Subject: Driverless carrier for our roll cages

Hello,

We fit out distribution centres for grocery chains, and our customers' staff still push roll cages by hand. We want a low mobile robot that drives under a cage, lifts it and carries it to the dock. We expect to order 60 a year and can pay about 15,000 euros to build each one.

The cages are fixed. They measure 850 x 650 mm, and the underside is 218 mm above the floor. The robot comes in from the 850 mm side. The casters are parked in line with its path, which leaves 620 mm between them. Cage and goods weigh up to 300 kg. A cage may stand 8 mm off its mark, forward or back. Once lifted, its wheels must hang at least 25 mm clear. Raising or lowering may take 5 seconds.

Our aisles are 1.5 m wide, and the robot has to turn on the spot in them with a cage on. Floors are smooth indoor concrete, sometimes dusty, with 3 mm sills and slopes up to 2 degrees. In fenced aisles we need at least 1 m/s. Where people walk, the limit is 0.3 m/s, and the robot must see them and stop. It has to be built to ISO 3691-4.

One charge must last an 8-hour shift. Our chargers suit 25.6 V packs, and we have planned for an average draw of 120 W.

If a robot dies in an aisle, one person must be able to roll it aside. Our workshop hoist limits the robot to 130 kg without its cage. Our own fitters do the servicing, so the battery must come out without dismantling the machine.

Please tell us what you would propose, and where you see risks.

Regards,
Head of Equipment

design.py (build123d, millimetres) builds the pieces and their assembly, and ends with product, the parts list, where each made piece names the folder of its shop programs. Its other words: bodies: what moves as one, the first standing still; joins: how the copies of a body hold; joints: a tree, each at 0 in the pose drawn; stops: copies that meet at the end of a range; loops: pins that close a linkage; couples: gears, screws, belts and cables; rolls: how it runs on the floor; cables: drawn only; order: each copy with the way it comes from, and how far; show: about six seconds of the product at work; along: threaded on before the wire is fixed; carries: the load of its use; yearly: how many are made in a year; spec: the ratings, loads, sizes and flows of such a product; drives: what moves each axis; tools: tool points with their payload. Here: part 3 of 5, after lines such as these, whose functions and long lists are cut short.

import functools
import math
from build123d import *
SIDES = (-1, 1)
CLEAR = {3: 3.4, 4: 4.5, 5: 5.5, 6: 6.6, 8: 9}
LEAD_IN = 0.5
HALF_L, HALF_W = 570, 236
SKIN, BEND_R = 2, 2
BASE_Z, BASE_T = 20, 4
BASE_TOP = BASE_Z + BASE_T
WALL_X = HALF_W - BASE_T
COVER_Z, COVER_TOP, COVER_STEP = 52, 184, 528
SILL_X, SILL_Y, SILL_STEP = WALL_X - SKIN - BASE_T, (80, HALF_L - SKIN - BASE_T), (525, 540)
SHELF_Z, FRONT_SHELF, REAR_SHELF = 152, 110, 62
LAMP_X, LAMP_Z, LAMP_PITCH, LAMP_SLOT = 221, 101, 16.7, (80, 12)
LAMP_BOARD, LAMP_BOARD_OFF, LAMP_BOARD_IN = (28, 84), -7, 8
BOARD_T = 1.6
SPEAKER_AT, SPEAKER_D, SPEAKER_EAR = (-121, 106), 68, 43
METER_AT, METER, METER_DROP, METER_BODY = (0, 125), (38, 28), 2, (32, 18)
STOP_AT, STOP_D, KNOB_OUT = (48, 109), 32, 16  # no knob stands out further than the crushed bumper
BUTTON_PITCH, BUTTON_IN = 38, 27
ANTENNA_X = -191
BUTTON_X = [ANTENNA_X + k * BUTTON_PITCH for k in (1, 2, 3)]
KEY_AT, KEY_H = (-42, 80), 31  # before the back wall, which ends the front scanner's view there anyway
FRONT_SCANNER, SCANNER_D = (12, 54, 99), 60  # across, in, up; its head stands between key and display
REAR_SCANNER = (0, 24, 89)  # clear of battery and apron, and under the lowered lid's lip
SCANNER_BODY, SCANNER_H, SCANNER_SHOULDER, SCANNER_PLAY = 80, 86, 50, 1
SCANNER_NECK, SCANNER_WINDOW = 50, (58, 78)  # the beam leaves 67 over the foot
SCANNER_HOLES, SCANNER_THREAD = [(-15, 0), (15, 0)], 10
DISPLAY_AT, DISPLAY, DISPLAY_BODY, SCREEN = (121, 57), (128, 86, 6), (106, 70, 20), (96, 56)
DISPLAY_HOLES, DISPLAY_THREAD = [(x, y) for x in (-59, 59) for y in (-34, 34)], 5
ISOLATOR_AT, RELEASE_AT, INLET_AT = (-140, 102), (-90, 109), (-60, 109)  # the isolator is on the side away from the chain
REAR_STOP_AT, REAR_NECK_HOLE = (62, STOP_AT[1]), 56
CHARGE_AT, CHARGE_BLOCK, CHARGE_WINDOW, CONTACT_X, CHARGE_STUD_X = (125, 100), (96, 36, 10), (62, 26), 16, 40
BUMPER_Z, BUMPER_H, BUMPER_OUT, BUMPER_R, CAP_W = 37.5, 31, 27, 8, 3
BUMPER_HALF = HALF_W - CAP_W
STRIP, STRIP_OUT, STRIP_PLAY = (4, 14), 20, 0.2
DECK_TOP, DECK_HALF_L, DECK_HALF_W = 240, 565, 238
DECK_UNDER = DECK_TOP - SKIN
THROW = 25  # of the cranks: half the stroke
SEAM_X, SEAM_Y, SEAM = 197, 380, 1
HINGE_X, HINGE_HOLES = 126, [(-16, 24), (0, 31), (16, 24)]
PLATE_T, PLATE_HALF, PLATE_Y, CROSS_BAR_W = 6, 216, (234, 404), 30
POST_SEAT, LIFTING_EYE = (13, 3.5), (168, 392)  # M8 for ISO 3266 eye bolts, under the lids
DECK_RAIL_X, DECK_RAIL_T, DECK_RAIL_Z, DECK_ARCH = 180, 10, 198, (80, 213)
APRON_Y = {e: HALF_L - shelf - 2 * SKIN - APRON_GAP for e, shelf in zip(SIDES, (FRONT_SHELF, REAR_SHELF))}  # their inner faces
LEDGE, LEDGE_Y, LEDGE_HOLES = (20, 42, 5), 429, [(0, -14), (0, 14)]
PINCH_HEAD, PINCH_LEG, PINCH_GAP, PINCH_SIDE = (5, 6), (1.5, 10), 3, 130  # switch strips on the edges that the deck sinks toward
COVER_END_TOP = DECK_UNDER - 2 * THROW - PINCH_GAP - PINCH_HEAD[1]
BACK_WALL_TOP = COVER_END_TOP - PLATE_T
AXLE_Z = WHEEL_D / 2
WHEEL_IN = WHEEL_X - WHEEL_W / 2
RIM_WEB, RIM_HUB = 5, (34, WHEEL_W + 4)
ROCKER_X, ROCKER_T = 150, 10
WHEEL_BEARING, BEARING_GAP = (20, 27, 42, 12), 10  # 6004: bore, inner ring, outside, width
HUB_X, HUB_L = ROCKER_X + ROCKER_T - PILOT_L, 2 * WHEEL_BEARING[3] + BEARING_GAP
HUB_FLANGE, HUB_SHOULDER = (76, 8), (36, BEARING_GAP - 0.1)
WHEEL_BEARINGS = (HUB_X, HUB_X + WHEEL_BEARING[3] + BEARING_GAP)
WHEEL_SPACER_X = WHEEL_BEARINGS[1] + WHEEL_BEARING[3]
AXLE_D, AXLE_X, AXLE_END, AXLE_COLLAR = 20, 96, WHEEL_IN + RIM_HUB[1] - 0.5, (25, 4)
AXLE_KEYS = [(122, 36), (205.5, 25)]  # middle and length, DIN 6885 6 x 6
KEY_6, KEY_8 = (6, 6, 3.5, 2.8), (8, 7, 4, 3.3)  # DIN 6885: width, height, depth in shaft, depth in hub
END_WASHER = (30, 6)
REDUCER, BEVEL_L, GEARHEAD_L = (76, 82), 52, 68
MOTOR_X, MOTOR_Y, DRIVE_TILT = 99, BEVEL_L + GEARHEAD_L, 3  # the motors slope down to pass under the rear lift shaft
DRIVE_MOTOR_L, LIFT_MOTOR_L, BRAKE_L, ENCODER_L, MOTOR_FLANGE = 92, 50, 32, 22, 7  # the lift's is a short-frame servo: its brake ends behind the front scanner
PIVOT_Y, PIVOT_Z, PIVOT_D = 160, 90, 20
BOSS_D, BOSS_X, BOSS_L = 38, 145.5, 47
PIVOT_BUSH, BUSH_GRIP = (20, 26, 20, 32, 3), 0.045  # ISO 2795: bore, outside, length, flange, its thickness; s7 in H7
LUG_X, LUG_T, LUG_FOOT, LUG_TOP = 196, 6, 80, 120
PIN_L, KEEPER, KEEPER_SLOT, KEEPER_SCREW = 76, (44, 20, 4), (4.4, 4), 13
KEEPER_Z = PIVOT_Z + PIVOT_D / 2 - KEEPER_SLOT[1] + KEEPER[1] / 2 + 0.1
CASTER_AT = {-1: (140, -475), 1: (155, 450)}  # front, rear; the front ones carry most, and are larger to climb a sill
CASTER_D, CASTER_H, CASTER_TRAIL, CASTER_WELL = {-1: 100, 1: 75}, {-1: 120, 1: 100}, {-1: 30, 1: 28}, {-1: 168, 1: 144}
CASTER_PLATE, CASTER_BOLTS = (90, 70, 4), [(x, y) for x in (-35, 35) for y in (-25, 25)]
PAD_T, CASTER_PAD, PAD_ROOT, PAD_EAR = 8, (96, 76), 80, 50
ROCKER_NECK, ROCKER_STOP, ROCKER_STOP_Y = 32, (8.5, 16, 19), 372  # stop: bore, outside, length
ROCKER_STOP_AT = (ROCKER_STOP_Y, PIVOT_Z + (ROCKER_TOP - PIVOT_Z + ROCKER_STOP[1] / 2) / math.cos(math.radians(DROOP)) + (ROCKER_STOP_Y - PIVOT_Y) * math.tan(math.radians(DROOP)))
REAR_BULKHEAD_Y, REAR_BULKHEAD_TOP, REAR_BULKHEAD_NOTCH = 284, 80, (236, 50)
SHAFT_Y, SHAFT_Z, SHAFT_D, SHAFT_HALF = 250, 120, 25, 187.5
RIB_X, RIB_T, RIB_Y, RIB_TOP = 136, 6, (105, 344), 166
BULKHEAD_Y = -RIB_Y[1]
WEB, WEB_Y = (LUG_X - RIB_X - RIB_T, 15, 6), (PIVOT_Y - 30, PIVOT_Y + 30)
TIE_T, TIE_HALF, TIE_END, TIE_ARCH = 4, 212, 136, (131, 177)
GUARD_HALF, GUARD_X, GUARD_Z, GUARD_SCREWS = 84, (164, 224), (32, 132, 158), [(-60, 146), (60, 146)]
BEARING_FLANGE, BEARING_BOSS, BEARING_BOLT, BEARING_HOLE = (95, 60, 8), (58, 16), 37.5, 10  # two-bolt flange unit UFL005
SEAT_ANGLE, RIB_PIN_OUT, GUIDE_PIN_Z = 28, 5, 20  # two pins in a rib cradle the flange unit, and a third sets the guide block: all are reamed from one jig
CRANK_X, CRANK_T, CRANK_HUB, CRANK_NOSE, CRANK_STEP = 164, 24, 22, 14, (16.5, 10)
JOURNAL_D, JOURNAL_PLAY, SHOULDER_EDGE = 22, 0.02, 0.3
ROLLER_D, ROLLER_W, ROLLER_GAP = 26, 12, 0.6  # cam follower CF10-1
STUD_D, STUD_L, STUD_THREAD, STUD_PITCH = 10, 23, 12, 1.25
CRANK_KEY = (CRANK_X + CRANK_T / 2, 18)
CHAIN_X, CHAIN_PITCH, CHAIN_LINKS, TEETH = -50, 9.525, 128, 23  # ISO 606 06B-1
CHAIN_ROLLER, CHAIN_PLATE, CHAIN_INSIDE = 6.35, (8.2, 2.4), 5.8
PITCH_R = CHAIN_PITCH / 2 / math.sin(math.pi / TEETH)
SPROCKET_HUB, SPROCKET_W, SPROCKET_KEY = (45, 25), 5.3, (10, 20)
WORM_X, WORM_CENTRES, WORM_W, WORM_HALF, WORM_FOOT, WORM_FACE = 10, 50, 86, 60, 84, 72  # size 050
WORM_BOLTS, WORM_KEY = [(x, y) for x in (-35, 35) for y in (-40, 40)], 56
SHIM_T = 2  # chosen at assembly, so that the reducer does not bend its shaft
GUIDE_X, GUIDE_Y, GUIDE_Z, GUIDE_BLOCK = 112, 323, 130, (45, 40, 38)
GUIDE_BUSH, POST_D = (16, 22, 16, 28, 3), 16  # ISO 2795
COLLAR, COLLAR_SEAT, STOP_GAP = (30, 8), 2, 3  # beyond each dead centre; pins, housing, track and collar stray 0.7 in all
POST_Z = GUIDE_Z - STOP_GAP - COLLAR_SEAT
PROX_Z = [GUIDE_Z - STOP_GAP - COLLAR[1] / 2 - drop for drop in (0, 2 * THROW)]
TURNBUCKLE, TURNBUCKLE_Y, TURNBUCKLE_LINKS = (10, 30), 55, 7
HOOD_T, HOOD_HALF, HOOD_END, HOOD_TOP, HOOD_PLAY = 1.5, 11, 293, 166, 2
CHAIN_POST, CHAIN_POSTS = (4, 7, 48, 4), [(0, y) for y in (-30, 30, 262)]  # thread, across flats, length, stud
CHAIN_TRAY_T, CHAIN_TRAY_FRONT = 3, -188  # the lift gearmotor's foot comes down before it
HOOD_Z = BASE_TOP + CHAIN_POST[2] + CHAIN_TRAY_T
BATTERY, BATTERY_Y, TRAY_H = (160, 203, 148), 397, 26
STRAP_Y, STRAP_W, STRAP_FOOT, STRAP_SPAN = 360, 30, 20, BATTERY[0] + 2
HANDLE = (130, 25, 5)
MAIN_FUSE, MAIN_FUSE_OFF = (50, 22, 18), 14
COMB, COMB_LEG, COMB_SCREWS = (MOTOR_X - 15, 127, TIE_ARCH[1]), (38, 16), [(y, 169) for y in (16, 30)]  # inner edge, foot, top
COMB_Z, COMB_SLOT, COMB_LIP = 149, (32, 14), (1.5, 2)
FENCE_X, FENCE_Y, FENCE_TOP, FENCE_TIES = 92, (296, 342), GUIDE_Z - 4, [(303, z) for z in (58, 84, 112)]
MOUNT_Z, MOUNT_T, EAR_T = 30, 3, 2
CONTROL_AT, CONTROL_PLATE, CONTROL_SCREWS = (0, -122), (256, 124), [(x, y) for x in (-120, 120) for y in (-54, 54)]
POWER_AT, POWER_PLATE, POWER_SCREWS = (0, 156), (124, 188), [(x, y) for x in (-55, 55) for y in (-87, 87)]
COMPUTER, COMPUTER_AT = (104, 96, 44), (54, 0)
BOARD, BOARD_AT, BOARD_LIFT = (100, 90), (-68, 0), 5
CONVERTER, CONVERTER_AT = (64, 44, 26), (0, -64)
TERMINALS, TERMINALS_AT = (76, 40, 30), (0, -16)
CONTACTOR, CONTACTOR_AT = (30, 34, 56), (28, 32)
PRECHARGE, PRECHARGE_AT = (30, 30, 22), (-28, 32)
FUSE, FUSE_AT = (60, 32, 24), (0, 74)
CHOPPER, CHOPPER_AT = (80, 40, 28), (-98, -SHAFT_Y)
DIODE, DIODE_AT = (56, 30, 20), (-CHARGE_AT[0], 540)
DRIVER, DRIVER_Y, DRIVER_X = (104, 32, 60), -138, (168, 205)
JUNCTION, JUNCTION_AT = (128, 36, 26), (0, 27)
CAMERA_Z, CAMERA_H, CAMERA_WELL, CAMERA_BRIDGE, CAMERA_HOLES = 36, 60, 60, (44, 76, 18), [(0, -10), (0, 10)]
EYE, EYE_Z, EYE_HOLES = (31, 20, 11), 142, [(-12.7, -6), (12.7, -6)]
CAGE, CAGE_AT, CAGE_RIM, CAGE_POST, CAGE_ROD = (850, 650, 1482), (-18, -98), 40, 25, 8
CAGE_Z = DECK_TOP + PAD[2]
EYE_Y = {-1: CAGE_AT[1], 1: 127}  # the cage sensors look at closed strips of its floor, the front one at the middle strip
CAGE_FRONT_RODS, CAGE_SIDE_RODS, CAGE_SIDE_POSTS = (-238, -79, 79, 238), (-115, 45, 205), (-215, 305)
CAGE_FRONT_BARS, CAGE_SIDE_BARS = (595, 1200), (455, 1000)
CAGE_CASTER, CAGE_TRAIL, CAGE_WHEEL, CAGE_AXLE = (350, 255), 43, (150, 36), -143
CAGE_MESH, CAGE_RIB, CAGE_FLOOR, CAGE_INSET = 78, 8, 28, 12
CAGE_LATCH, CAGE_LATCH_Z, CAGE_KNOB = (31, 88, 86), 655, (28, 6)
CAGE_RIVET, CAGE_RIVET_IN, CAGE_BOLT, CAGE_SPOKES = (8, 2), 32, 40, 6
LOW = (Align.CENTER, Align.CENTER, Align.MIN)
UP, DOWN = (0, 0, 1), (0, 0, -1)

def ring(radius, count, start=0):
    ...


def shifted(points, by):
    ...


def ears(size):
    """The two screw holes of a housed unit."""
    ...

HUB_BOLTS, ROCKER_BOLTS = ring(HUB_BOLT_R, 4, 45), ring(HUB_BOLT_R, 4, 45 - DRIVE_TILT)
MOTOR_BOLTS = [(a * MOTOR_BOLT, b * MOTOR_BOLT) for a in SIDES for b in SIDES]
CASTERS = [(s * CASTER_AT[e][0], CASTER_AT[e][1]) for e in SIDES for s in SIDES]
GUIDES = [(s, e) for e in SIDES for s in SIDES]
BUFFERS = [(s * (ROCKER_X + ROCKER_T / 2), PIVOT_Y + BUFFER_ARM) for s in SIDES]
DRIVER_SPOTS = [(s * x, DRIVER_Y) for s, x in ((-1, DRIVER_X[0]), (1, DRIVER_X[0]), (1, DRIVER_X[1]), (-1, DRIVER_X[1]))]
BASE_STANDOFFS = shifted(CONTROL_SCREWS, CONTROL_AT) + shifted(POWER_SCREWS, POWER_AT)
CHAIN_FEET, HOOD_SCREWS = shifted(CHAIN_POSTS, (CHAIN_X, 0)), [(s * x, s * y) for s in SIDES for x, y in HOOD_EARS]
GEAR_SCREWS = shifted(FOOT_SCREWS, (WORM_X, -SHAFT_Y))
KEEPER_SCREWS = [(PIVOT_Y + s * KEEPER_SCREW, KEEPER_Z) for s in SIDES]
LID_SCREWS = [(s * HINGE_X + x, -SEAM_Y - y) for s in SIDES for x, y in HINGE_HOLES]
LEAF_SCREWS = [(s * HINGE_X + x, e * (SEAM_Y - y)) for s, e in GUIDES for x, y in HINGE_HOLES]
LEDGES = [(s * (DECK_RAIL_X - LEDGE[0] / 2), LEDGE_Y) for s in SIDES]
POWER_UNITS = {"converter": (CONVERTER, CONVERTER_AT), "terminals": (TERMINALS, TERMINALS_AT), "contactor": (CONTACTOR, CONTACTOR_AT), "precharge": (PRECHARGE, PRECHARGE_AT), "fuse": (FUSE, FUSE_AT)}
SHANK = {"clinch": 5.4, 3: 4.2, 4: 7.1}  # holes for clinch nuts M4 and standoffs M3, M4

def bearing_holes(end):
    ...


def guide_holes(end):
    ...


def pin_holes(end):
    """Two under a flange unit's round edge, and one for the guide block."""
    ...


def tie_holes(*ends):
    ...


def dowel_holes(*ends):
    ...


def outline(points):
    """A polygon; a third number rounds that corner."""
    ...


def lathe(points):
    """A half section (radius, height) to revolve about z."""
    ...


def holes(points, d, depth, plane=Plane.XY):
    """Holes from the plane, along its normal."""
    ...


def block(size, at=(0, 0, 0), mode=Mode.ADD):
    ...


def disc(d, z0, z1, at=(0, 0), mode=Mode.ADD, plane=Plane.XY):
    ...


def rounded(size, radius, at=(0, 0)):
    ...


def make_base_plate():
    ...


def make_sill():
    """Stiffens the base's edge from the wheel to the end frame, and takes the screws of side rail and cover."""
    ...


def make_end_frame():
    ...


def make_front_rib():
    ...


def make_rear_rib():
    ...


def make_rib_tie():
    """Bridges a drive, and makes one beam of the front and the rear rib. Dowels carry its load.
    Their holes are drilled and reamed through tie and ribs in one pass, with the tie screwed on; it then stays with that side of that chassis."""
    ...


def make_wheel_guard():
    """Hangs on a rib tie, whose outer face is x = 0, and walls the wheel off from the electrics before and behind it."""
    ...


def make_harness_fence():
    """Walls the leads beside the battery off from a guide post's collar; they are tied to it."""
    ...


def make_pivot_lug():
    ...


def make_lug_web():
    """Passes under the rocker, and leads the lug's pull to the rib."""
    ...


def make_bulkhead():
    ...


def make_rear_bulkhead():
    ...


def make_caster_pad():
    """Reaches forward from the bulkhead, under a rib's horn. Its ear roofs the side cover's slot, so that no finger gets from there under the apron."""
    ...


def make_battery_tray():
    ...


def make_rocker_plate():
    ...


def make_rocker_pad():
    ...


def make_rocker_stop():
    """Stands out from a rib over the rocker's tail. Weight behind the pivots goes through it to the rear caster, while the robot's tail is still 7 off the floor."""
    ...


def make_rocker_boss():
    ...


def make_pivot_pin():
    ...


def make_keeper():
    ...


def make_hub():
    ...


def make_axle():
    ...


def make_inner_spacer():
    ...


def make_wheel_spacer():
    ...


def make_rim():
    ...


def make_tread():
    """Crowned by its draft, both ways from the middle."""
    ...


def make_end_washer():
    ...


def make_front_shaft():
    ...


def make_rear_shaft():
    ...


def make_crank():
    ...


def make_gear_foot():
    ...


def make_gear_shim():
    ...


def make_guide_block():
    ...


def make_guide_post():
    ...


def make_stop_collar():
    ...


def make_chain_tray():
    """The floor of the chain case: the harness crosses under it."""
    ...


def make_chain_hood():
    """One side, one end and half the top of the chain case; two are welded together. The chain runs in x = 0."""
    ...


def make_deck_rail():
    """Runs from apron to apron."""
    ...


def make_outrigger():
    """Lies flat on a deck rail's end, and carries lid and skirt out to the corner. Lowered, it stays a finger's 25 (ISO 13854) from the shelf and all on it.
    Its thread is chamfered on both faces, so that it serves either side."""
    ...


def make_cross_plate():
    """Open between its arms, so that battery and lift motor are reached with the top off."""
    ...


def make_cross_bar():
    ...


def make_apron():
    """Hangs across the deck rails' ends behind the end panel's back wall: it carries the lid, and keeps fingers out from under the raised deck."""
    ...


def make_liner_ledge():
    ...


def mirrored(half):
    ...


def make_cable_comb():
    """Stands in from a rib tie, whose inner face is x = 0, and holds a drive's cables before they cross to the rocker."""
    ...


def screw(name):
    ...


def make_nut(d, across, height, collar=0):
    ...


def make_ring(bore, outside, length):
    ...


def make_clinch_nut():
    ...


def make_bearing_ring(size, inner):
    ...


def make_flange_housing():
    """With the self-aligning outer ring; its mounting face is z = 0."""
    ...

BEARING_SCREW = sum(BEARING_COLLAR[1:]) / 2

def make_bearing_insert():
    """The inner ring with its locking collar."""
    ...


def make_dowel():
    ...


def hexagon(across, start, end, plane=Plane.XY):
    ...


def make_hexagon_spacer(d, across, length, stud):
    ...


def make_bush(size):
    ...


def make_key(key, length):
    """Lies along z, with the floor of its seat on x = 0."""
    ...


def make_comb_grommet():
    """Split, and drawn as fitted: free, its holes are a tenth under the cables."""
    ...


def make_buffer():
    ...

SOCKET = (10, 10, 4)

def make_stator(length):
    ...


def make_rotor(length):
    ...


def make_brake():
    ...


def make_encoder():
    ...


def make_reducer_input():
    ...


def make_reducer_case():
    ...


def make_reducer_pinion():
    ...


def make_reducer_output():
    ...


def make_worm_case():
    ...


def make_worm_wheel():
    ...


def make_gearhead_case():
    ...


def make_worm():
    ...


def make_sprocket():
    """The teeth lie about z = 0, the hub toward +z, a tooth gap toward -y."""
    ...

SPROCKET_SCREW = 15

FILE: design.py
def make_chain():
    """It moves only 110 to and fro, so each strand has a turnbuckle: together they take up wear, and against each other they time the rear cranks, 1.6 degrees a mm."""
    (height, t), (across, body) = CHAIN_PLATE, TURNBUCKLE
    wrap = [(SHAFT_Y + x, y) for x, y in ring(PITCH_R, TEETH, 180) if x > 0]
    reach, pitches = min(x for x, _ in wrap), CHAIN_LINKS // 2 - len(wrap) + 1
    strand = [(reach * (2 * k / pitches - 1), PITCH_R) for k in range(1, pitches)]
    middle = min((x + CHAIN_PITCH / 2 for x, _ in strand), key=lambda x: abs(x + TURNBUCKLE_Y))
    half, width = (TURNBUCKLE_LINKS - 1) * CHAIN_PITCH / 2, CHAIN_INSIDE + 2 * t
    with BuildPart() as part:
        with BuildSketch(Plane.XY.offset(CHAIN_INSIDE / 2), Plane.XY.offset(-CHAIN_INSIDE / 2 - t)):
            SlotCenterToCenter(2 * SHAFT_Y, 2 * PITCH_R + height)
            SlotCenterToCenter(2 * SHAFT_Y, 2 * PITCH_R - height, mode=Mode.SUBTRACT)
        extrude(amount=t)
        with Locations([(s * x, s * y) for s in SIDES for x, y in wrap + strand if abs(x - middle) > half]):
            Cylinder(CHAIN_ROLLER / 2, CHAIN_INSIDE)
        for s in SIDES:
            along = Plane((s * middle, s * PITCH_R, 0), UP, (1, 0, 0))
            block((2 * half - 4, 2 * height, width), (s * middle, s * PITCH_R, -width / 2), Mode.SUBTRACT)
            disc(6, -half, half, plane=along)
            hexagon(across, -body / 2, body / 2, along)
            for e in SIDES:
                block((2, height, width), (s * middle + e * (half - 1), s * PITCH_R, -width / 2))
                hexagon(across, e * (body / 2 + 0.3), e * (body / 2 + 3.5), along)
    return part.part


def make_follower_stud():
    end = ROLLER_W + 2 * ROLLER_GAP
    with BuildPart() as part:
        disc(STUD_D, -STUD_L, 0)
        disc(13, 0, end)
        disc(21, 0, ROLLER_GAP + 1.4)
        disc(21, end - ROLLER_GAP - 1.4, end)
        with BuildSketch(Plane.XY.offset(end)):
            RegularPolygon(2, 6, major_radius=False)
        extrude(amount=-4, mode=Mode.SUBTRACT)
    return part.part


def make_roller():
    with BuildPart() as part:
        disc(ROLLER_D, ROLLER_GAP, ROLLER_GAP + ROLLER_W)
        holes([(0, 0)], 13.06, 2 * ROLLER_W)
        for z in (ROLLER_GAP, ROLLER_GAP + ROLLER_W - 1.5):
            disc(21.4, z, z + 1.5, mode=Mode.SUBTRACT)
    return part.part


# Casters stand on the floor under their swivel

SWIVEL_H, FORK_HALF, CASTER_W = 13, 20, 30


def make_caster_plate(end):
    high = CASTER_H[end]
    crown = high - SWIVEL_H
    with BuildPart() as part:
        extrude(Plane.XY.offset(high) * rounded(CASTER_PLATE, 6), -CASTER_PLATE[2])
        disc(58, crown + 0.1, high)
        disc(14, crown - 6, high)
        disc(24, crown - 8, crown - 5.1)
        holes(CASTER_BOLTS, CLEAR[8], high)
    return part.part


def make_caster_fork(end):
    axle, crown = (CASTER_TRAIL[end], CASTER_D[end] / 2), CASTER_H[end] - SWIVEL_H
    with BuildPart() as part:
        extrude(Plane.YZ * outline([(-22, crown), (-22, crown - 17, 8), (axle[0] - 10, axle[1] - 10, 8), (axle[0] + 12, axle[1] - 10, 8), (22, crown)]), FORK_HALF, both=True)
        block((CASTER_W + 4, 120, crown - 5), mode=Mode.SUBTRACT)
        disc(60, crown - 5, crown)
        disc(14.1, 0, crown, mode=Mode.SUBTRACT)
        disc(10, -FORK_HALF - 3, FORK_HALF + 3, axle, plane=Plane.YZ)
    return part.part


def make_plain_wheel(d, width, bore):
    r, w = d / 2, width / 2
    with BuildPart() as part:
        revolve(lathe(mirrored([(bore / 2 + 0.04, w + 1.8), (bore, w + 1.8), (bore, w - 6), (0.7 * r, w - 6), (0.74 * r, w), (r, w, 0.3 * width)])), Axis.Z)
    return part.part


# Housed electrics stand on z = 0 with their sockets on top

def row(names, pitch, y=0):
    return {name: ((k - (len(names) - 1) / 2) * pitch, y) for k, name in enumerate(names)}


UNITS = {
    "driver": (DRIVER, row(("supply", "encoder", "brake", "motor"), 28, 8) | row(("logic", "bus in", "bus out", "release"), 20, -8) | {"speed": (-44, -8)}),
    "safety": (DRIVER, row(("front", "bus in", "bus out", "supply", "rear"), 20, 8) | row(("up", "down", "precharge", "coil"), 20, -8) | row(("left speed", "right speed"), 88, -8)),
    "computer": ((COMPUTER[1], COMPUTER[0], COMPUTER[2]), row(("front", "antenna", "serial", "camera"), 20, 30) | row(("supply", "battery", "rear"), 20, -30)),
    "converter": (CONVERTER, row(("safety", "board", "computer"), 20, -15) | row(("left", "right", "lift"), 14) | row(("plus", "minus", "enable"), 24, 15)),
    "terminals": (TERMINALS, row(("left", "chopper", "right", "lift"), 18, -11) | row(("precharge", "logic", "minus", "plus"), 18, 11)),
    "contactor": (CONTACTOR, row(("in", "coil"), 16, -9) | {"out": (-1, 9)}),
    "precharge": (PRECHARGE, row(("out", "coil"), 14, -8) | row(("in",), 0, 8)),
    "fuse": (FUSE, row(("precharge", "logic", "out"), 20, -8) | row(("release", "in", "charge"), 20, 8)),
    "chopper": (CHOPPER, {"supply": (28, 0)}),
    "diode": (DIODE, row(("plus", "minus"), 2 * CONTACT_X, -8) | row(("return", "out", "inlet"), 20, 8)),
    "junction": (JUNCTION, row(("side 1", "lamp 1", "speaker", "button 1", "meter", "scanner", "stop", "edge", "lamp 2", "side 2"), 12, -9)
                 | row(("wall", "safety", "button 2", "button 3", "key", "control", "spare", "data", "display", "free"), 12, 9)),
}

def make_unit(name):
    size, sockets = UNITS[name]
    with BuildPart() as part:
        extrude(rounded(size, 3), size[2])
        extrude(rounded((size[0] + 24, 16), 3), EAR_T)
        holes(ears(size), CLEAR[4], EAR_T)
        with Locations([(*p, size[2]) for p in sockets.values()]):
            Box(*SOCKET, align=LOW)
    return part.part


BATTERY_POSTS = {"minus": (50, -1, 70), "plus": (10, -1, 130), "charge minus": (24, -1, 40), "data": (66, -1, 40)}  # across, end, up
PLUS_POST = Plane((BATTERY_POSTS["plus"][0], -BATTERY[1] / 2 - SOCKET[2], BATTERY_POSTS["plus"][2]), (1, 0, 0), (0, -1, 0))
PLUS_THREAD = 10


def make_battery():
    with BuildPart() as part:
        extrude(rounded(BATTERY, 6), BATTERY[2])
        fillet(part.edges().group_by(Axis.Z)[-1], 3)
        for x, e, z in BATTERY_POSTS.values():
            block((14, 2 * SOCKET[2], 14), (x, e * BATTERY[1] / 2, z - 7))
        holes([(0, 0)], 6, PLUS_THREAD, PLUS_POST.offset(-PLUS_THREAD))
        block(HANDLE, (0, 0, BATTERY[2]))  # its carrying strap, lying down
        block((HANDLE[0] - 20, HANDLE[1], HANDLE[2] - 2), (0, 0, BATTERY[2]), Mode.SUBTRACT)
    return part.part


def make_main_fuse():
    """Bolted on the battery's plus post; its cable leaves toward +x."""
    with BuildPart() as part:
        extrude(rounded(MAIN_FUSE, 3, (MAIN_FUSE_OFF, 0)), MAIN_FUSE[2])
        holes([(0, 0)], CLEAR[6], MAIN_FUSE[2])
    return part.part


def make_camera():
    with BuildPart() as part:
        disc(54, 0, 12)
        disc(26, 0, 28)
        block((32, 32, CAMERA_H - 28), (0, 0, 28))
        disc(20, 0, 6, mode=Mode.SUBTRACT)
        block((2 * SOCKET[2], 10, 10), (16, 0, 39))
        holes(CAMERA_HOLES, 3, 6, Plane.XY.offset(CAMERA_H - 6))
    return part.part


def make_eye():
    with BuildPart() as part:
        extrude(rounded(EYE, 1.5), EYE[2])
        holes(EYE_HOLES, 3.2, EYE[2])
    return part.part


PROX_L, PROX_FACE = 40, GUIDE_X + COLLAR[0] / 2 + 1


def make_proximity_switch():
    with BuildPart() as part:
        disc(8, 0, PROX_L)
    return part.part


# Panel fittings: the panel's outside is z = 0

BUTTON_L, STOP_L, INLET_L, ISOLATOR_BODY = 26, 20, 36, (48, 48, 34)


def make_button():
    with BuildPart() as part:
        revolve(lathe([(0, -BUTTON_L), (8, -BUTTON_L), (8, 0), (11, 0), (11, 6, 1), (9.2, 6), (9.2, 3), (0, 3)]), Axis.Z)
    return part.part


def make_button_lens():
    with BuildPart() as part:
        disc(18, 3, 8)
        fillet(part.edges().sort_by(Axis.Z)[-1], 1.5)
    return part.part


def make_antenna():
    with BuildPart() as part:
        revolve(lathe([(0, -12), (8, -12), (8, 0), (12, 0), (12, 5, 4), (0, 5)]), Axis.Z)
    return part.part


def make_key_switch():
    with BuildPart() as part:
        revolve(lathe([(0, -BUTTON_L), (8, -BUTTON_L), (8, 0), (11, 0), (11, 4), (9, 8), (0, 8)]), Axis.Z)
        extrude(Plane.XZ * outline([(-4, 8), (4, 8), (4, 13), (12, 17, 4), (12, KEY_H, 7), (-12, KEY_H, 7), (-12, 17, 4), (-4, 13)]), 1.2, both=True)
        disc(4, -2, 2, (0, KEY_H - 5), Mode.SUBTRACT, Plane.XZ)
    return part.part


def make_stop_switch():
    with BuildPart() as part:
        revolve(lathe([(0, -STOP_L), (11, -STOP_L), (11, 0), (14, 0), (14, 3), (9, 4), (9, 8), (0, 8)]), Axis.Z)
    return part.part


def make_stop_head():
    with BuildPart() as part:
        revolve(lathe([(0, 8), (STOP_D / 2 - 2, 8), (STOP_D / 2, 10), (STOP_D / 2, KNOB_OUT, 4), (0, KNOB_OUT)]), Axis.Z)
    return part.part


def make_isolator():
    with BuildPart() as part:
        extrude(Plane.XY.offset(-SKIN) * rounded(ISOLATOR_BODY, 6), -ISOLATOR_BODY[2])
        disc(22, -SKIN, 8)
        extrude(rounded((8, 19), 3), KNOB_OUT)
    return part.part


def make_release_switch():
    """With its key out."""
    with BuildPart() as part:
        revolve(lathe([(0, -BUTTON_L), (8, -BUTTON_L), (8, 0), (11, 0), (11, 4), (9, 8), (0, 8)]), Axis.Z)
        block((2.4, 8, 4), (0, 0, 4), Mode.SUBTRACT)
    return part.part


def make_charge_inlet():
    with BuildPart() as part:
        revolve(lathe([(0, -INLET_L), (11, -INLET_L), (11, 0), (15, 0), (15, 3), (13, 3), (13, 10, 2), (0, 10)]), Axis.Z)
    return part.part


METER_L, METER_FACE = 9, (27, 8)


def make_meter():
    with BuildPart() as part:
        extrude(rounded(METER, 1.5, (0, -METER_DROP)), 2)
        for s in SIDES:
            disc(5, 2, 3, (s * 9, -8))
        extrude(rounded(METER_BODY, 1), -METER_L)
        for s in SIDES:
            extrude(Plane.XZ * outline([(s * (METER_BODY[0] / 2 - 1), -SKIN), (s * (METER_BODY[0] / 2 + 0.6), -SKIN), (s * (METER_BODY[0] / 2 - 1), 1 - METER_L)]), 4, both=True)
        block((*METER_FACE, 1), (0, 4, 0.5), Mode.SUBTRACT)
        block((METER_FACE[0] - 1, METER_FACE[1] - 1, 1), (0, 4, 1), Mode.SUBTRACT)
    return part.part


def make_meter_face():
    with BuildPart() as part:
        block((*METER_FACE, 1), (0, 4, 0.5))
    return part.part


SPEAKER_L = 12


def make_speaker():
    with BuildPart() as part:
        with BuildSketch(Plane.XY.offset(-SKIN)):
            Circle(SPEAKER_D / 2 + 3)
            SlotCenterToCenter(2 * SPEAKER_EAR, 14)
        extrude(amount=-2)
        disc(SPEAKER_D - 4, -SKIN, -1)
        disc(SPEAKER_D - 14, -SKIN - SPEAKER_L, -SKIN)
        holes([(s * SPEAKER_EAR, 0) for s in SIDES], CLEAR[4], 2, Plane.XY.offset(-SKIN - 2))
        holes([(0, 0)] + [p for k in range(1, 4) for p in ring(8 * k, 6 * k)], 2, 2, Plane.XY.offset(-3))
    return part.part


def make_display():
    with BuildPart() as part:
        extrude(rounded(DISPLAY, 4), DISPLAY[2])
        chamfer(part.edges().group_by(Axis.Z)[-1], 1)
        extrude(rounded(DISPLAY_BODY, 2), -DISPLAY_BODY[2])
        block((*SCREEN, 1), (0, -5, DISPLAY[2] - 1), Mode.SUBTRACT)
        holes(DISPLAY_HOLES, 3, DISPLAY_THREAD)
    return part.part


def make_screen():
    with BuildPart() as part:
        block((*SCREEN, 1), (0, -5, DISPLAY[2] - 1))
    return part.part


def make_scanner():
    """Its round nose faces -y."""
    half, neck, head, (low, high) = SCANNER_BODY / 2, SCANNER_NECK / 2, SCANNER_D / 2, SCANNER_WINDOW
    with BuildPart() as part:
        disc(SCANNER_BODY, 0, SCANNER_SHOULDER)
        extrude(outline([(-half, 0), (half, 0), (half, half, 3), (-half, half, 3)]), SCANNER_SHOULDER)
        revolve(lathe([(0, SCANNER_SHOULDER), (neck, SCANNER_SHOULDER), (neck, low), (head, high), (head, SCANNER_H, 3), (0, SCANNER_H)]), Axis.Z)
        holes(SCANNER_HOLES, 5, SCANNER_THREAD)
    return part.part


def make_edge_switch():
    with BuildPart() as part:
        with Locations((STRIP_OUT + STRIP[0] / 2, 0, 0)):
            Box(*STRIP, 2 * (BUMPER_HALF - STRIP_PLAY))
    return part.part


def make_pinch_strip(length):
    """Its hollow head stands on a sheet's edge, y = 0, and its leg is bonded to the face toward the bay, x = 0. It switches within 1 and gives 3 more."""
    (wide, high), (t, leg) = PINCH_HEAD, PINCH_LEG
    with BuildPart() as part:
        extrude(outline([(-SKIN, 0), (0, 0), (0, -leg), (t, -leg), (t, -t), (wide - SKIN, 0), (wide - SKIN, high, 2), (-SKIN, high, 2)]), length / 2, both=True)
    return part.part


# The roll cage that is carried: its underside is z = 0

def make_cage_frame():
    w, d, h = CAGE
    side, front = w / 2 - CAGE_INSET - CAGE_POST / 2, 3 + CAGE_POST / 2 - d / 2
    with BuildPart() as part:
        extrude(rounded((w, d), 5), CAGE_RIM)
        block((w - 6, d - 6, CAGE_RIM), (0, 0, 3), Mode.SUBTRACT)
        block((w - 2 * (CAGE_INSET + CAGE_POST), 10, CAGE_RIM), (0, d / 2, CAGE_FLOOR - 3), Mode.SUBTRACT)
        with Locations([(0, y, 0) for y in (-115, 115)]):
            Box(w - 260, 170, 3, align=LOW, mode=Mode.SUBTRACT)
        with Locations([(s * side, y, 3) for s in SIDES for y in (front, *CAGE_SIDE_POSTS)]):
            Box(CAGE_POST, CAGE_POST, h - 3, align=LOW)
        with Locations([(x, front, 3) for x in CAGE_FRONT_RODS] + [(s * side, y, 3) for s in SIDES for y in CAGE_SIDE_RODS]):
            Cylinder(CAGE_ROD / 2, h - 10, align=LOW)
        for z in (*CAGE_FRONT_BARS, h - CAGE_POST):
            block((2 * side, 12, CAGE_POST), (0, front - 3, z))
            for s in SIDES:
                disc(CAGE_RIVET[0], 0, CAGE_RIVET[1], (s * (side - CAGE_RIVET_IN), z + CAGE_POST / 2), plane=Plane.XZ.offset(9 - front))
        for z in (*CAGE_SIDE_BARS, h - CAGE_POST):
            for s in SIDES:
                block((12, CAGE_SIDE_POSTS[1] - CAGE_SIDE_POSTS[0], CAGE_POST), (s * (side + 3), sum(CAGE_SIDE_POSTS) / 2, z))
                for e, y in zip(SIDES, CAGE_SIDE_POSTS):
                    disc(CAGE_RIVET[0], -CAGE_RIVET[1], CAGE_RIVET[1], (y - e * CAGE_RIVET_IN, z + CAGE_POST / 2), plane=Plane.YZ.offset(s * (side + 9)))
        for s in SIDES:
            block(CAGE_LATCH, (s * side, (CAGE_LATCH[1] - d) / 2, CAGE_LATCH_Z))
            knob = CAGE_LATCH[0] / 2 + CAGE_KNOB[1]
            disc(CAGE_KNOB[0], -knob, knob, ((CAGE_LATCH[1] - d) / 2, CAGE_LATCH_Z + CAGE_LATCH[2] / 2), plane=Plane.YZ.offset(s * side))
    return part.part


def make_cage_floor():
    w, d = CAGE[0] - 2 * (CAGE_POST + CAGE_INSET + 1), CAGE[1] - CAGE_POST - 8
    step, cell = CAGE_MESH / 2, CAGE_MESH / math.sqrt(2) - CAGE_RIB
    with BuildPart() as part:
        with BuildSketch(Plane.XY.offset(3)) as lattice:
            with Locations([(i * step, j * step + 12) for i in range(-10, 11) for j in range(-8, 9) if (i + j) % 2 == 0]):
                Rectangle(cell, cell, rotation=45)
            with Locations((0, 12)):
                Rectangle(w - 24, d - 24, mode=Mode.INTERSECT)
        block((w, d, CAGE_FLOOR - 3), (0, 12, 3))
        extrude(lattice.sketch, CAGE_RIM, UP, mode=Mode.SUBTRACT)
    return part.part


def make_cage_fork():
    half = CAGE_WHEEL[1] / 2 + 2
    with BuildPart() as part:
        extrude(Plane.YZ * outline([(-34, -24), (-30, -60, 20), (CAGE_TRAIL - 18, CAGE_AXLE - 14, 10), (CAGE_TRAIL + 16, CAGE_AXLE - 14, 10), (CAGE_TRAIL + 12, -24, 10)]), half + 8, both=True)
        block((2 * half + 8, 200, 130), (0, 0, -172), Mode.SUBTRACT)
        disc(76, -26, -8)
        disc(60, -8, -4)
        extrude(rounded((100, 100), 8), -4)
        disc(12, -half - 13, half + 13, (CAGE_TRAIL, CAGE_AXLE), plane=Plane.YZ)
        for s, e in GUIDES:
            hexagon(13, -10, -4, Plane((s * CAGE_BOLT, e * CAGE_BOLT, 0)))
            disc(8, -14, -4, (s * CAGE_BOLT, e * CAGE_BOLT))
    return part.part


def make_cage_wheel():
    d, width = CAGE_WHEEL
    with BuildPart() as part:
        add(make_plain_wheel(d, width, 12))
        with PolarLocations(0.22 * d, CAGE_SPOKES):
            Box(0.3 * d, 5, width - 2)
    return part.part


def make_cage_pedal():
    with BuildPart() as part:
        Box(4, 2 * CAGE_CASTER[1] - 60, 10)
    return part.part


# Places. Left and right are as seen from the front; of each pair the left or the front one comes first.

def at(point, way=UP, x=None):
    return Location(Plane(origin=point, x_dir=x, z_dir=way))


def out(s):
    return (s, 0, 0)


def lengthwise(s, x, t):
    """An upright plate along the robot, its inner face at x."""
    return at((x if s > 0 else -x - t, 0, 0), (1, 0, 0), (0, 1, 0))


def crosswise(y):
    """An upright plate across the robot, its rear face at y."""
    return at((0, y, 0), (0, -1, 0), (1, 0, 0))


def on_axle(s, x):
    return at((s * x, 0, AXLE_Z), out(s), (0, 1, 0))


def on_drive(s, x):
    return at((s * x, 0, AXLE_Z), out(s), DRIVE_WAY)


def on_pivot(s, x, way=1):
    return at((s * x, PIVOT_Y, PIVOT_Z), out(s * way), UP)


def on_shaft(s, e, x):
    return at((s * x, e * SHAFT_Y, SHAFT_Z), out(s), DOWN)


def on_side(s, x, points):
    """Screws that go in from outside, their heads at x."""
    return [at((s * x, y, z), out(s)) for y, z in points]


def on_face(end, points, depth=0, way=-1):
    return [end * at((x, depth, z), (0, way, 0), (1, 0, 0)) for x, z in points]


def standing(points, z, way=UP, frame=Location()):
    return [frame * at((x, y, z), way, (1, 0, 0)) for x, y in points]


def handed(s, e, point, t):
    """A flat piece with its x toward side s and its y toward end e, turned over where that takes it; the point is on its underside."""
    return Pos(point) * at((0, 0, t * (s != e)), (0, 0, s * e), out(s))


def caster_axles(e):
    return [at((s * CASTER_AT[e][0], CASTER_AT[e][1] + CASTER_TRAIL[e], CASTER_D[e] / 2), out(1)) for s in SIDES]


HALF_TURN = Rot(0, 0, 180)
TURNS = (HALF_TURN, Location())  # a piece drawn for the right side or the rear, at both
FRONT, REAR = ENDS = (Pos(0, -HALF_L, 0), HALF_TURN * Pos(0, -HALF_L, 0))
TOP = Pos(0, 0, DECK_TOP)
DRIVE_WAY = Vector(0, 1, 0).rotate(Axis.X, -DRIVE_TILT)
MOTORS = [Pos(s * MOTOR_X, 0, AXLE_Z) * Rot(-DRIVE_TILT, 0, 0) * at((0, MOTOR_Y, 0), (0, -1, 0), UP) for s in SIDES]
LIFT_MOTOR_Y = -SHAFT_Y - WORM_FACE - GEARHEAD_L
LIFT_MOTOR = at((WORM_X, LIFT_MOTOR_Y, SHAFT_Z - WORM_CENTRES), (0, 1, 0), UP)
GEAR_FOOT = Pos(WORM_X, -SHAFT_Y, BASE_TOP + SHIM_T)
SPROCKETS = [at((CHAIN_X, e * SHAFT_Y, SHAFT_Z), out(e), DOWN) for e in SIDES]
SHAFT_BEARINGS = [at((s * RIB_X, e * SHAFT_Y, SHAFT_Z), out(-s), (0, s, 0)) for s, e in GUIDES]
HINGES = [Pos(s * HINGE_X, e * SEAM_Y, DECK_TOP) * Rot(0, 0, 180 * (e > 0)) for s, e in GUIDES]
HINGE_SCREWS = LID_SCREWS + [(x, -y) for x, y in LID_SCREWS] + LEAF_SCREWS
CRANKS = [on_shaft(s, e, CRANK_X) for s, e in GUIDES]
FOLLOWERS = [crank * Pos(-THROW, 0, CRANK_T) for crank in CRANKS]
GUIDE_SPOTS = [(s * GUIDE_X, e * GUIDE_Y) for s, e in GUIDES]
LAMPS = [end * at((s * LAMP_X, LAMP_BOARD_IN + BOARD_T, LAMP_Z), (0, -1, 0), out(s)) for end in ENDS for s in SIDES]
BUMPERS = [end * at((0, 0, BUMPER_Z), (1, 0, 0), (0, -1, 0)) for end in ENDS]
SCANNERS = [FRONT * Pos(FRONT_SCANNER), REAR * Pos(REAR_SCANNER)]
BRACKETS = [end * Pos(x, 0, z) for end, (x, _, z) in zip(ENDS, (FRONT_SCANNER, REAR_SCANNER))]
STOPS = on_face(FRONT, [STOP_AT]) + on_face(REAR, [REAR_STOP_AT])
SHELF_FITTINGS = standing([(x, BUTTON_IN) for x in (ANTENNA_X, *BUTTON_X)] + [KEY_AT], SHELF_Z, UP, FRONT)
DISPLAY_PLACE = FRONT * Pos(*DISPLAY_AT, SHELF_Z)
(METER_PLACE, SPEAKER_PLACE), (ISOLATOR_PLACE, RELEASE_PLACE, INLET_PLACE) = on_face(FRONT, [METER_AT, SPEAKER_AT]), on_face(REAR, [ISOLATOR_AT, RELEASE_AT, INLET_AT])
CONTACT_SPOTS = [(CHARGE_AT[0] + s * CONTACT_X, CHARGE_AT[1]) for s in SIDES]
CONTROL, POWER = (Pos(*where, MOUNT_Z) for where in (CONTROL_AT, POWER_AT))
BOARD_PLACE = CONTROL * Pos(*BOARD_AT, MOUNT_T + BOARD_LIFT)
BATTERY_PLACE = Pos(0, BATTERY_Y, BASE_TOP + SKIN)
MAIN_FUSE_PLACE = BATTERY_PLACE * Location(PLUS_POST)
STRAP_PLACE = Pos(0, STRAP_Y, BASE_TOP)
APRONS = [end * crosswise(HALF_L - APRON_Y[e]) for e, end in zip(SIDES, ENDS)]
FRAME = Pos(0, 0, DECK_UNDER - PLATE_T)
CHAIN_TRAY = Pos(CHAIN_X, 0, HOOD_Z - CHAIN_TRAY_T)
PINCH_WALL = 2 * (WALL_X - PINCH_HEAD[0] - LEAD_IN)
WALL_STRIPS = [end * at((0, shelf, BACK_WALL_TOP), out(-1), (0, -1, 0)) for end, shelf in zip(ENDS, (FRONT_SHELF, REAR_SHELF))]
SIDE_STRIPS = [at((s * (WALL_X - SKIN), e * (COVER_STEP - PINCH_SIDE / 2), COVER_END_TOP), (0, s, 0), out(-s)) for s, e in GUIDES]
EYES = [at((e * RIB_X - EYE[2] * (e > 0), EYE_Y[e], EYE_Z), (1, 0, 0), (0, 1, 0)) for e in SIDES]
PROXES = [at((-PROX_FACE, -GUIDE_Y, z), out(-1)) for z in PROX_Z]
QUARTER = Rot(0, 0, 90)
HOUSED = {
    **{name: Pos(*spot, BASE_TOP) * Rot(0, 0, -90 if name == "lift driver" else 90) for name, spot in zip(("left driver", "right driver", "lift driver", "safety"), DRIVER_SPOTS)},
    **{f"{name} junction": end * Pos(*JUNCTION_AT, BASE_TOP) for name, end in zip(("front", "rear"), ENDS)},
    "computer": CONTROL * Pos(*COMPUTER_AT, MOUNT_T) * QUARTER,
    **{name: POWER * Pos(*spot, MOUNT_T) for name, (_, spot) in POWER_UNITS.items()},
    "chopper": Pos(*CHOPPER_AT, BASE_TOP) * QUARTER,
    "diode": Pos(*DIODE_AT, BASE_TOP),
}
CAGE_PLACE = Pos(*CAGE_AT, CAGE_Z)
CAGE_FORKS = [CAGE_PLACE * Pos(s * CAGE_CASTER[0], e * CAGE_CASTER[1], 0) * Rot(0, 0, 180 * (e > 0)) for s, e in GUIDES]


def each(places, piece):
    return [place * piece for place in places]


if __name__ == "__main__":
    assembly = Compound(children=[
        Pos(0, 0, BASE_Z) * make_base_plate(),  # Base plate-1
        *each([turn * lengthwise(s * e, SILL_X, BASE_T) for e, turn in zip(SIDES, TURNS) for s in SIDES], make_sill()),  # Sill
        *each([end * crosswise(SKIN + BASE_T) for end in ENDS], make_end_frame()),  # End frame
        *each([lengthwise(s, RIB_X, RIB_T) for s in SIDES], make_front_rib()),  # Front rib
        *each([lengthwise(s, RIB_X, RIB_T) for s in SIDES], make_rear_rib()),  # Rear rib
        *each([lengthwise(s, LUG_X, LUG_T) for s in SIDES], make_pivot_lug()),  # Pivot lug
        *each([Pos(s * (LUG_X - WEB[0] / 2), 0, BASE_TOP + WEB[1] / 2) * crosswise(y + WEB[2] / 2) for y in WEB_Y for s in SIDES], make_lug_web()),  # Lug web
        crosswise(BULKHEAD_Y) * make_bulkhead(),  # Bulkhead-1
        crosswise(REAR_BULKHEAD_Y) * make_rear_bulkhead(),  # Rear bulkhead-1
        *each([handed(s, 1, (*spot, CASTER_H[-1]), PAD_T) for s, spot in zip(SIDES, CASTERS)], make_caster_pad()),  # Caster pad
        Pos(0, BATTERY_Y, BASE_TOP) * make_battery_tray(),  # Battery tray-1
        *each([lengthwise(s, FENCE_X, SKIN) for s in SIDES], make_harness_fence()),  # Harness fence
        *each([turn * lengthwise(1, RIB_X + RIB_T, TIE_T) for turn in TURNS], make_rib_tie()),  # Rib tie
        *each([turn * Pos(RIB_X + RIB_T, 0, 0) for turn in TURNS], make_cable_comb()),  # Cable comb
        *each([turn * at((RIB_X + RIB_T - SKIN, y, z), out(-1)) for turn in TURNS for y, z in COMB_SCREWS], screw("Comb screw")),  # Comb screw
        *each([at((s * MOTOR_X, 0, COMB_Z), (0, -1, 0), (1, 0, 0)) for s in SIDES], make_comb_grommet()),  # Comb grommet
        *each([p for s in SIDES for p in on_side(s, RIB_X + RIB_T + TIE_T, tie_holes(*SIDES))], screw("Tie screw")),  # Tie screw
        *each([p for s in SIDES for p in on_side(s, RIB_X, dowel_holes(*SIDES))], make_dowel()),  # Tie dowel
        *each([p for s, e in GUIDES for p in on_side(s, RIB_X - RIB_PIN_OUT, pin_holes(e))], make_dowel()),  # Rib pin
        *each([turn * Pos(RIB_X + RIB_T + TIE_T, 0, 0) for turn in TURNS], make_wheel_guard()),  # Wheel guard
        *each([p for s in SIDES for p in on_side(s, RIB_X + RIB_T + TIE_T + SKIN, GUARD_SCREWS)], screw("Guard screw")),  # Guard screw
        *each(standing(BASE_STANDOFFS, BASE_Z), make_ring(4, SHANK[4], MOUNT_Z - BASE_Z)),  # Base standoff
        *each(standing(BUFFERS, BASE_TOP), make_buffer()),  # Buffer
        *each(standing(BUFFERS, BASE_Z, DOWN), screw("Buffer screw")),  # Buffer screw
        *each([p for s in SIDES for p in on_side(s, RIB_X + RIB_T, [ROCKER_STOP_AT])], make_rocker_stop()),  # Rocker stop
        *each([p for s in SIDES for p in on_side(s, RIB_X + RIB_T + ROCKER_STOP[2], [ROCKER_STOP_AT])], screw("Rocker stop screw")),  # Rocker stop screw
        *each([p for s in SIDES for p in on_side(-s, -RIB_X, [ROCKER_STOP_AT])], make_nut(8, 13, 6.8, 2.4)),  # Rocker stop nut

        *each(standing(CASTERS[:2], 0), make_caster_plate(-1)),  # Front caster plate
        *each(standing(CASTERS[:2], 0), make_caster_fork(-1)),  # Front caster fork
        *each(caster_axles(-1), make_plain_wheel(CASTER_D[-1], CASTER_W, 10)),  # Front caster wheel
        *each(standing(CASTERS[2:], 0), make_caster_plate(1)),  # Caster plate
        *each(standing(CASTERS[2:], 0), make_caster_fork(1)),  # Caster fork
        *each(caster_axles(1), make_plain_wheel(CASTER_D[1], CASTER_W, 10)),  # Caster wheel
        *each([p for spot, (_, e) in zip(CASTERS, GUIDES) for p in standing(shifted(CASTER_BOLTS, spot), CASTER_H[e] - CASTER_PLATE[2], DOWN)], screw("Caster screw")),  # Caster screw

        *each([lengthwise(s, ROCKER_X, ROCKER_T) for s in SIDES], make_rocker_plate()),  # Rocker plate
        *each([on_pivot(s, BOSS_X) for s in SIDES], make_rocker_boss()),  # Rocker boss
        *each(standing(CASTERS[2:], CASTER_H[1]), make_rocker_pad()),  # Rocker pad
        *each([on_pivot(s, x, way) for s in SIDES for x, way in ((BOSS_X, -1), (BOSS_X + BOSS_L, 1))], make_bush(PIVOT_BUSH)),  # Pivot bush
        *each([on_pivot(s, RIB_X) for s in SIDES], make_pivot_pin()),  # Pivot pin
        *each([at((s * (LUG_X + LUG_T), PIVOT_Y, KEEPER_Z), out(s), (0, 1, 0)) for s in SIDES], make_keeper()),  # Keeper
        *each([p for s in SIDES for p in on_side(s, LUG_X + LUG_T + KEEPER[2], KEEPER_SCREWS)], screw("Keeper screw")),  # Keeper screw
        *each([on_drive(s, HUB_X) for s in SIDES], make_hub()),  # Hub
        *each([on_axle(s, x) for s in SIDES for x in WHEEL_BEARINGS], make_bearing_ring(WHEEL_BEARING, False)),  # Wheel bearing outer
        *each([on_axle(s, x) for s in SIDES for x in WHEEL_BEARINGS], make_bearing_ring(WHEEL_BEARING, True)),  # Wheel bearing inner
        *each([on_axle(s, HUB_X + WHEEL_BEARING[3]) for s in SIDES], make_inner_spacer()),  # Inner spacer
        *each([on_axle(s, WHEEL_SPACER_X) for s in SIDES], make_wheel_spacer()),  # Wheel spacer
        *each([on_axle(s, AXLE_X) for s in SIDES], make_axle()),  # Axle
        *each([on_axle(s, AXLE_KEYS[0][0]) * Pos(AXLE_D / 2 - KEY_6[2], 0, 0) for s in SIDES], make_key(KEY_6, AXLE_KEYS[0][1])),  # Reducer key

        *each([on_axle(s, AXLE_KEYS[1][0]) * Pos(AXLE_D / 2 - KEY_6[2], 0, 0) for s in SIDES], make_key(KEY_6, AXLE_KEYS[1][1])),  # Wheel key
        *each([on_axle(s, WHEEL_IN) for s in SIDES], make_rim()),  # Rim
        *each([on_axle(s, WHEEL_IN) for s in SIDES], make_tread()),  # Tread
        *each([on_axle(s, WHEEL_IN + RIM_HUB[1]) for s in SIDES], make_end_washer()),  # End washer
        *each([on_axle(s, WHEEL_IN + RIM_HUB[1] + END_WASHER[1]) for s in SIDES], screw("Wheel screw")),  # Wheel screw
        *each([p for s in SIDES for p in on_side(s, ROCKER_X + ROCKER_T + HUB_FLANGE[1], shifted(ROCKER_BOLTS, (0, AXLE_Z)))], screw("Hub screw")),  # Hub screw
        *each([on_drive(s, ROCKER_X) for s in SIDES], make_reducer_case()),  # Reducer case
        *each([on_axle(s, ROCKER_X) for s in SIDES], make_reducer_output()),  # Reducer output
        *each(MOTORS, make_reducer_pinion()),  # Reducer pinion
        *each(MOTORS, make_reducer_input()),  # Reducer input
        *each(MOTORS, make_stator(DRIVE_MOTOR_L)),  # Drive stator
        *each(MOTORS, make_rotor(DRIVE_MOTOR_L)),  # Drive rotor
        *each([motor * Pos(0, 0, -DRIVE_MOTOR_L) for motor in MOTORS], make_brake()),  # Drive brake
        *each([motor * Pos(0, 0, -DRIVE_MOTOR_L - BRAKE_L) for motor in MOTORS], make_encoder()),  # Drive encoder
        *each([p for motor in (*MOTORS, LIFT_MOTOR) for p in standing(MOTOR_BOLTS, -MOTOR_FLANGE, DOWN, motor)], screw("Motor screw")),  # Motor screw

        on_shaft(1, -1, 0) * make_front_shaft(),  # Front shaft-1
        on_shaft(1, 1, 0) * make_rear_shaft(),  # Rear shaft-1
        *each(SHAFT_BEARINGS, make_flange_housing()),  # Bearing housing
        *each(SHAFT_BEARINGS, make_bearing_insert()),  # Shaft bearing inner
        *each([p * at((0, -SHAFT_D / 2 - 6, BEARING_SCREW), (0, -1, 0)) for p in SHAFT_BEARINGS], screw("Bearing screw")),  # Bearing screw
        *each([p for s, e in GUIDES for p in on_side(-s, BEARING_FLANGE[2] - RIB_X, bearing_holes(e))], screw("Housing screw")),  # Housing screw
        *each([p for s, e in GUIDES for p in on_side(s, RIB_X + RIB_T, bearing_holes(e))], make_nut(8, 13, 6.8, 2.4)),  # Housing nut
        *each(CRANKS, make_crank()),  # Crank
        *each([crank * Pos(JOURNAL_D / 2 - KEY_6[2], 0, CRANK_T / 2) for crank in CRANKS], make_key(KEY_6, CRANK_KEY[1])),  # Crank key
        *each([crank * at((0, (JOURNAL_PLAY - JOURNAL_D) / 2 - 10, CRANK_T / 2), (0, -1, 0)) for crank in CRANKS], screw("Crank screw")),  # Crank screw
        *each(FOLLOWERS, make_follower_stud()),  # Follower stud
        *each(FOLLOWERS, make_roller()),  # Roller
        *each([crank * at((-THROW, 0, CRANK_STEP[1]), DOWN, (0, 1, 0)) for crank in CRANKS], make_nut(STUD_D, 16, 8.4)),  # Follower nut
        *each(SPROCKETS, make_sprocket()),  # Sprocket
        *each([p * Pos(SHAFT_D / 2 - KEY_8[2], 0, SPROCKET_KEY[0]) for p in SPROCKETS], make_key(KEY_8, SPROCKET_KEY[1])),  # Sprocket key
        *each([p * at((0, -SHAFT_D / 2 - 10, SPROCKET_SCREW), (0, -1, 0)) for p in SPROCKETS], screw("Sprocket screw")),  # Sprocket screw
        at((CHAIN_X, 0, SHAFT_Z), out(1), (0, 1, 0)) * make_chain(),  # Chain-1
        *each(standing(CHAIN_FEET, BASE_TOP), make_hexagon_spacer(*CHAIN_POST)),  # Tray spacer
        CHAIN_TRAY * make_chain_tray(),  # Chain tray-1
        *each(standing(CHAIN_FEET, HOOD_Z), screw("Tray screw")),  # Tray screw
        *each(standing(HOOD_SCREWS, 0, DOWN, CHAIN_TRAY), make_clinch_nut()),  # Tray nut
        *each([Pos(CHAIN_X, 0, 0) * turn for turn in TURNS], make_chain_hood()),  # Chain hood
        *each(standing(HOOD_SCREWS, CHAIN_TRAY_T + HOOD_T, UP, CHAIN_TRAY), screw("Hood screw")),  # Hood screw
        Pos(WORM_X, -SHAFT_Y, SHAFT_Z) * make_worm_case(),  # Worm case-1
        on_shaft(1, -1, WORM_X) * make_worm_wheel(),  # Worm wheel-1
        on_shaft(1, -1, WORM_X) * Pos(SHAFT_D / 2 - KEY_8[2], 0, 0) * make_key(KEY_8, WORM_KEY),  # Worm key-1
        LIFT_MOTOR * make_worm(),  # Worm-1
        LIFT_MOTOR * make_gearhead_case(),  # Gearhead case-1
        LIFT_MOTOR * make_reducer_input(),  # Gearhead input-1
        LIFT_MOTOR * make_stator(LIFT_MOTOR_L),  # Lift stator-1
        LIFT_MOTOR * make_rotor(LIFT_MOTOR_L),  # Lift rotor-1
        LIFT_MOTOR * Pos(0, 0, -LIFT_MOTOR_L) * make_brake(),  # Lift brake-1
        LIFT_MOTOR * Pos(0, 0, -LIFT_MOTOR_L - BRAKE_L) * make_encoder(),  # Lift encoder-1
        GEAR_FOOT * make_gear_foot(),  # Gear foot-1
        *each(standing(WORM_BOLTS, 0, DOWN, GEAR_FOOT), screw("Worm screw")),  # Worm screw
        GEAR_FOOT * Pos(0, 0, -SHIM_T) * make_gear_shim(),  # Gear shim-1
        *each(standing(GEAR_SCREWS, BASE_Z, DOWN), screw("Gear foot screw")),  # Gear foot screw

        *each([at((s * GUIDE_X, e * GUIDE_Y, GUIDE_Z), UP, out(s)) for s, e in GUIDES], make_guide_block()),  # Guide block
        *each(standing(GUIDE_SPOTS, GUIDE_Z + GUIDE_BLOCK[2]), make_bush(GUIDE_BUSH)),  # Guide bush
        *each([p for s, e in GUIDES for p in on_side(s, RIB_X + RIB_T, guide_holes(e))], screw("Guide screw")),  # Guide screw
        *each(standing(GUIDE_SPOTS, POST_Z), make_guide_post()),  # Guide post
        *each(standing(GUIDE_SPOTS, GUIDE_Z - STOP_GAP - COLLAR[1]) + standing(GUIDE_SPOTS, DECK_UNDER - PLATE_T, DOWN), make_stop_collar()),  # Stop collar
        *each(standing(GUIDE_SPOTS, GUIDE_Z - STOP_GAP - COLLAR[1], DOWN), screw("Collar screw")),  # Collar screw
        *each(standing(GUIDE_SPOTS, DECK_UNDER - POST_SEAT[1]), screw("Post screw")),  # Post screw

        *each([lengthwise(s, DECK_RAIL_X, DECK_RAIL_T) for s in SIDES], make_deck_rail()),  # Deck rail
        *each([turn * FRAME for turn in TURNS], make_cross_plate()),  # Cross plate
        FRAME * make_cross_bar(),  # Cross bar-1
        *each([handed(s, e, FRAME.position, PLATE_T) for s, e in GUIDES], make_outrigger()),  # Outrigger
        *each(APRONS, make_apron()),  # Apron
        *each(standing([(x, e * y) for e in SIDES for x, y in LEDGES], -LEDGE[2], UP, FRAME), make_liner_ledge()),  # Liner ledge
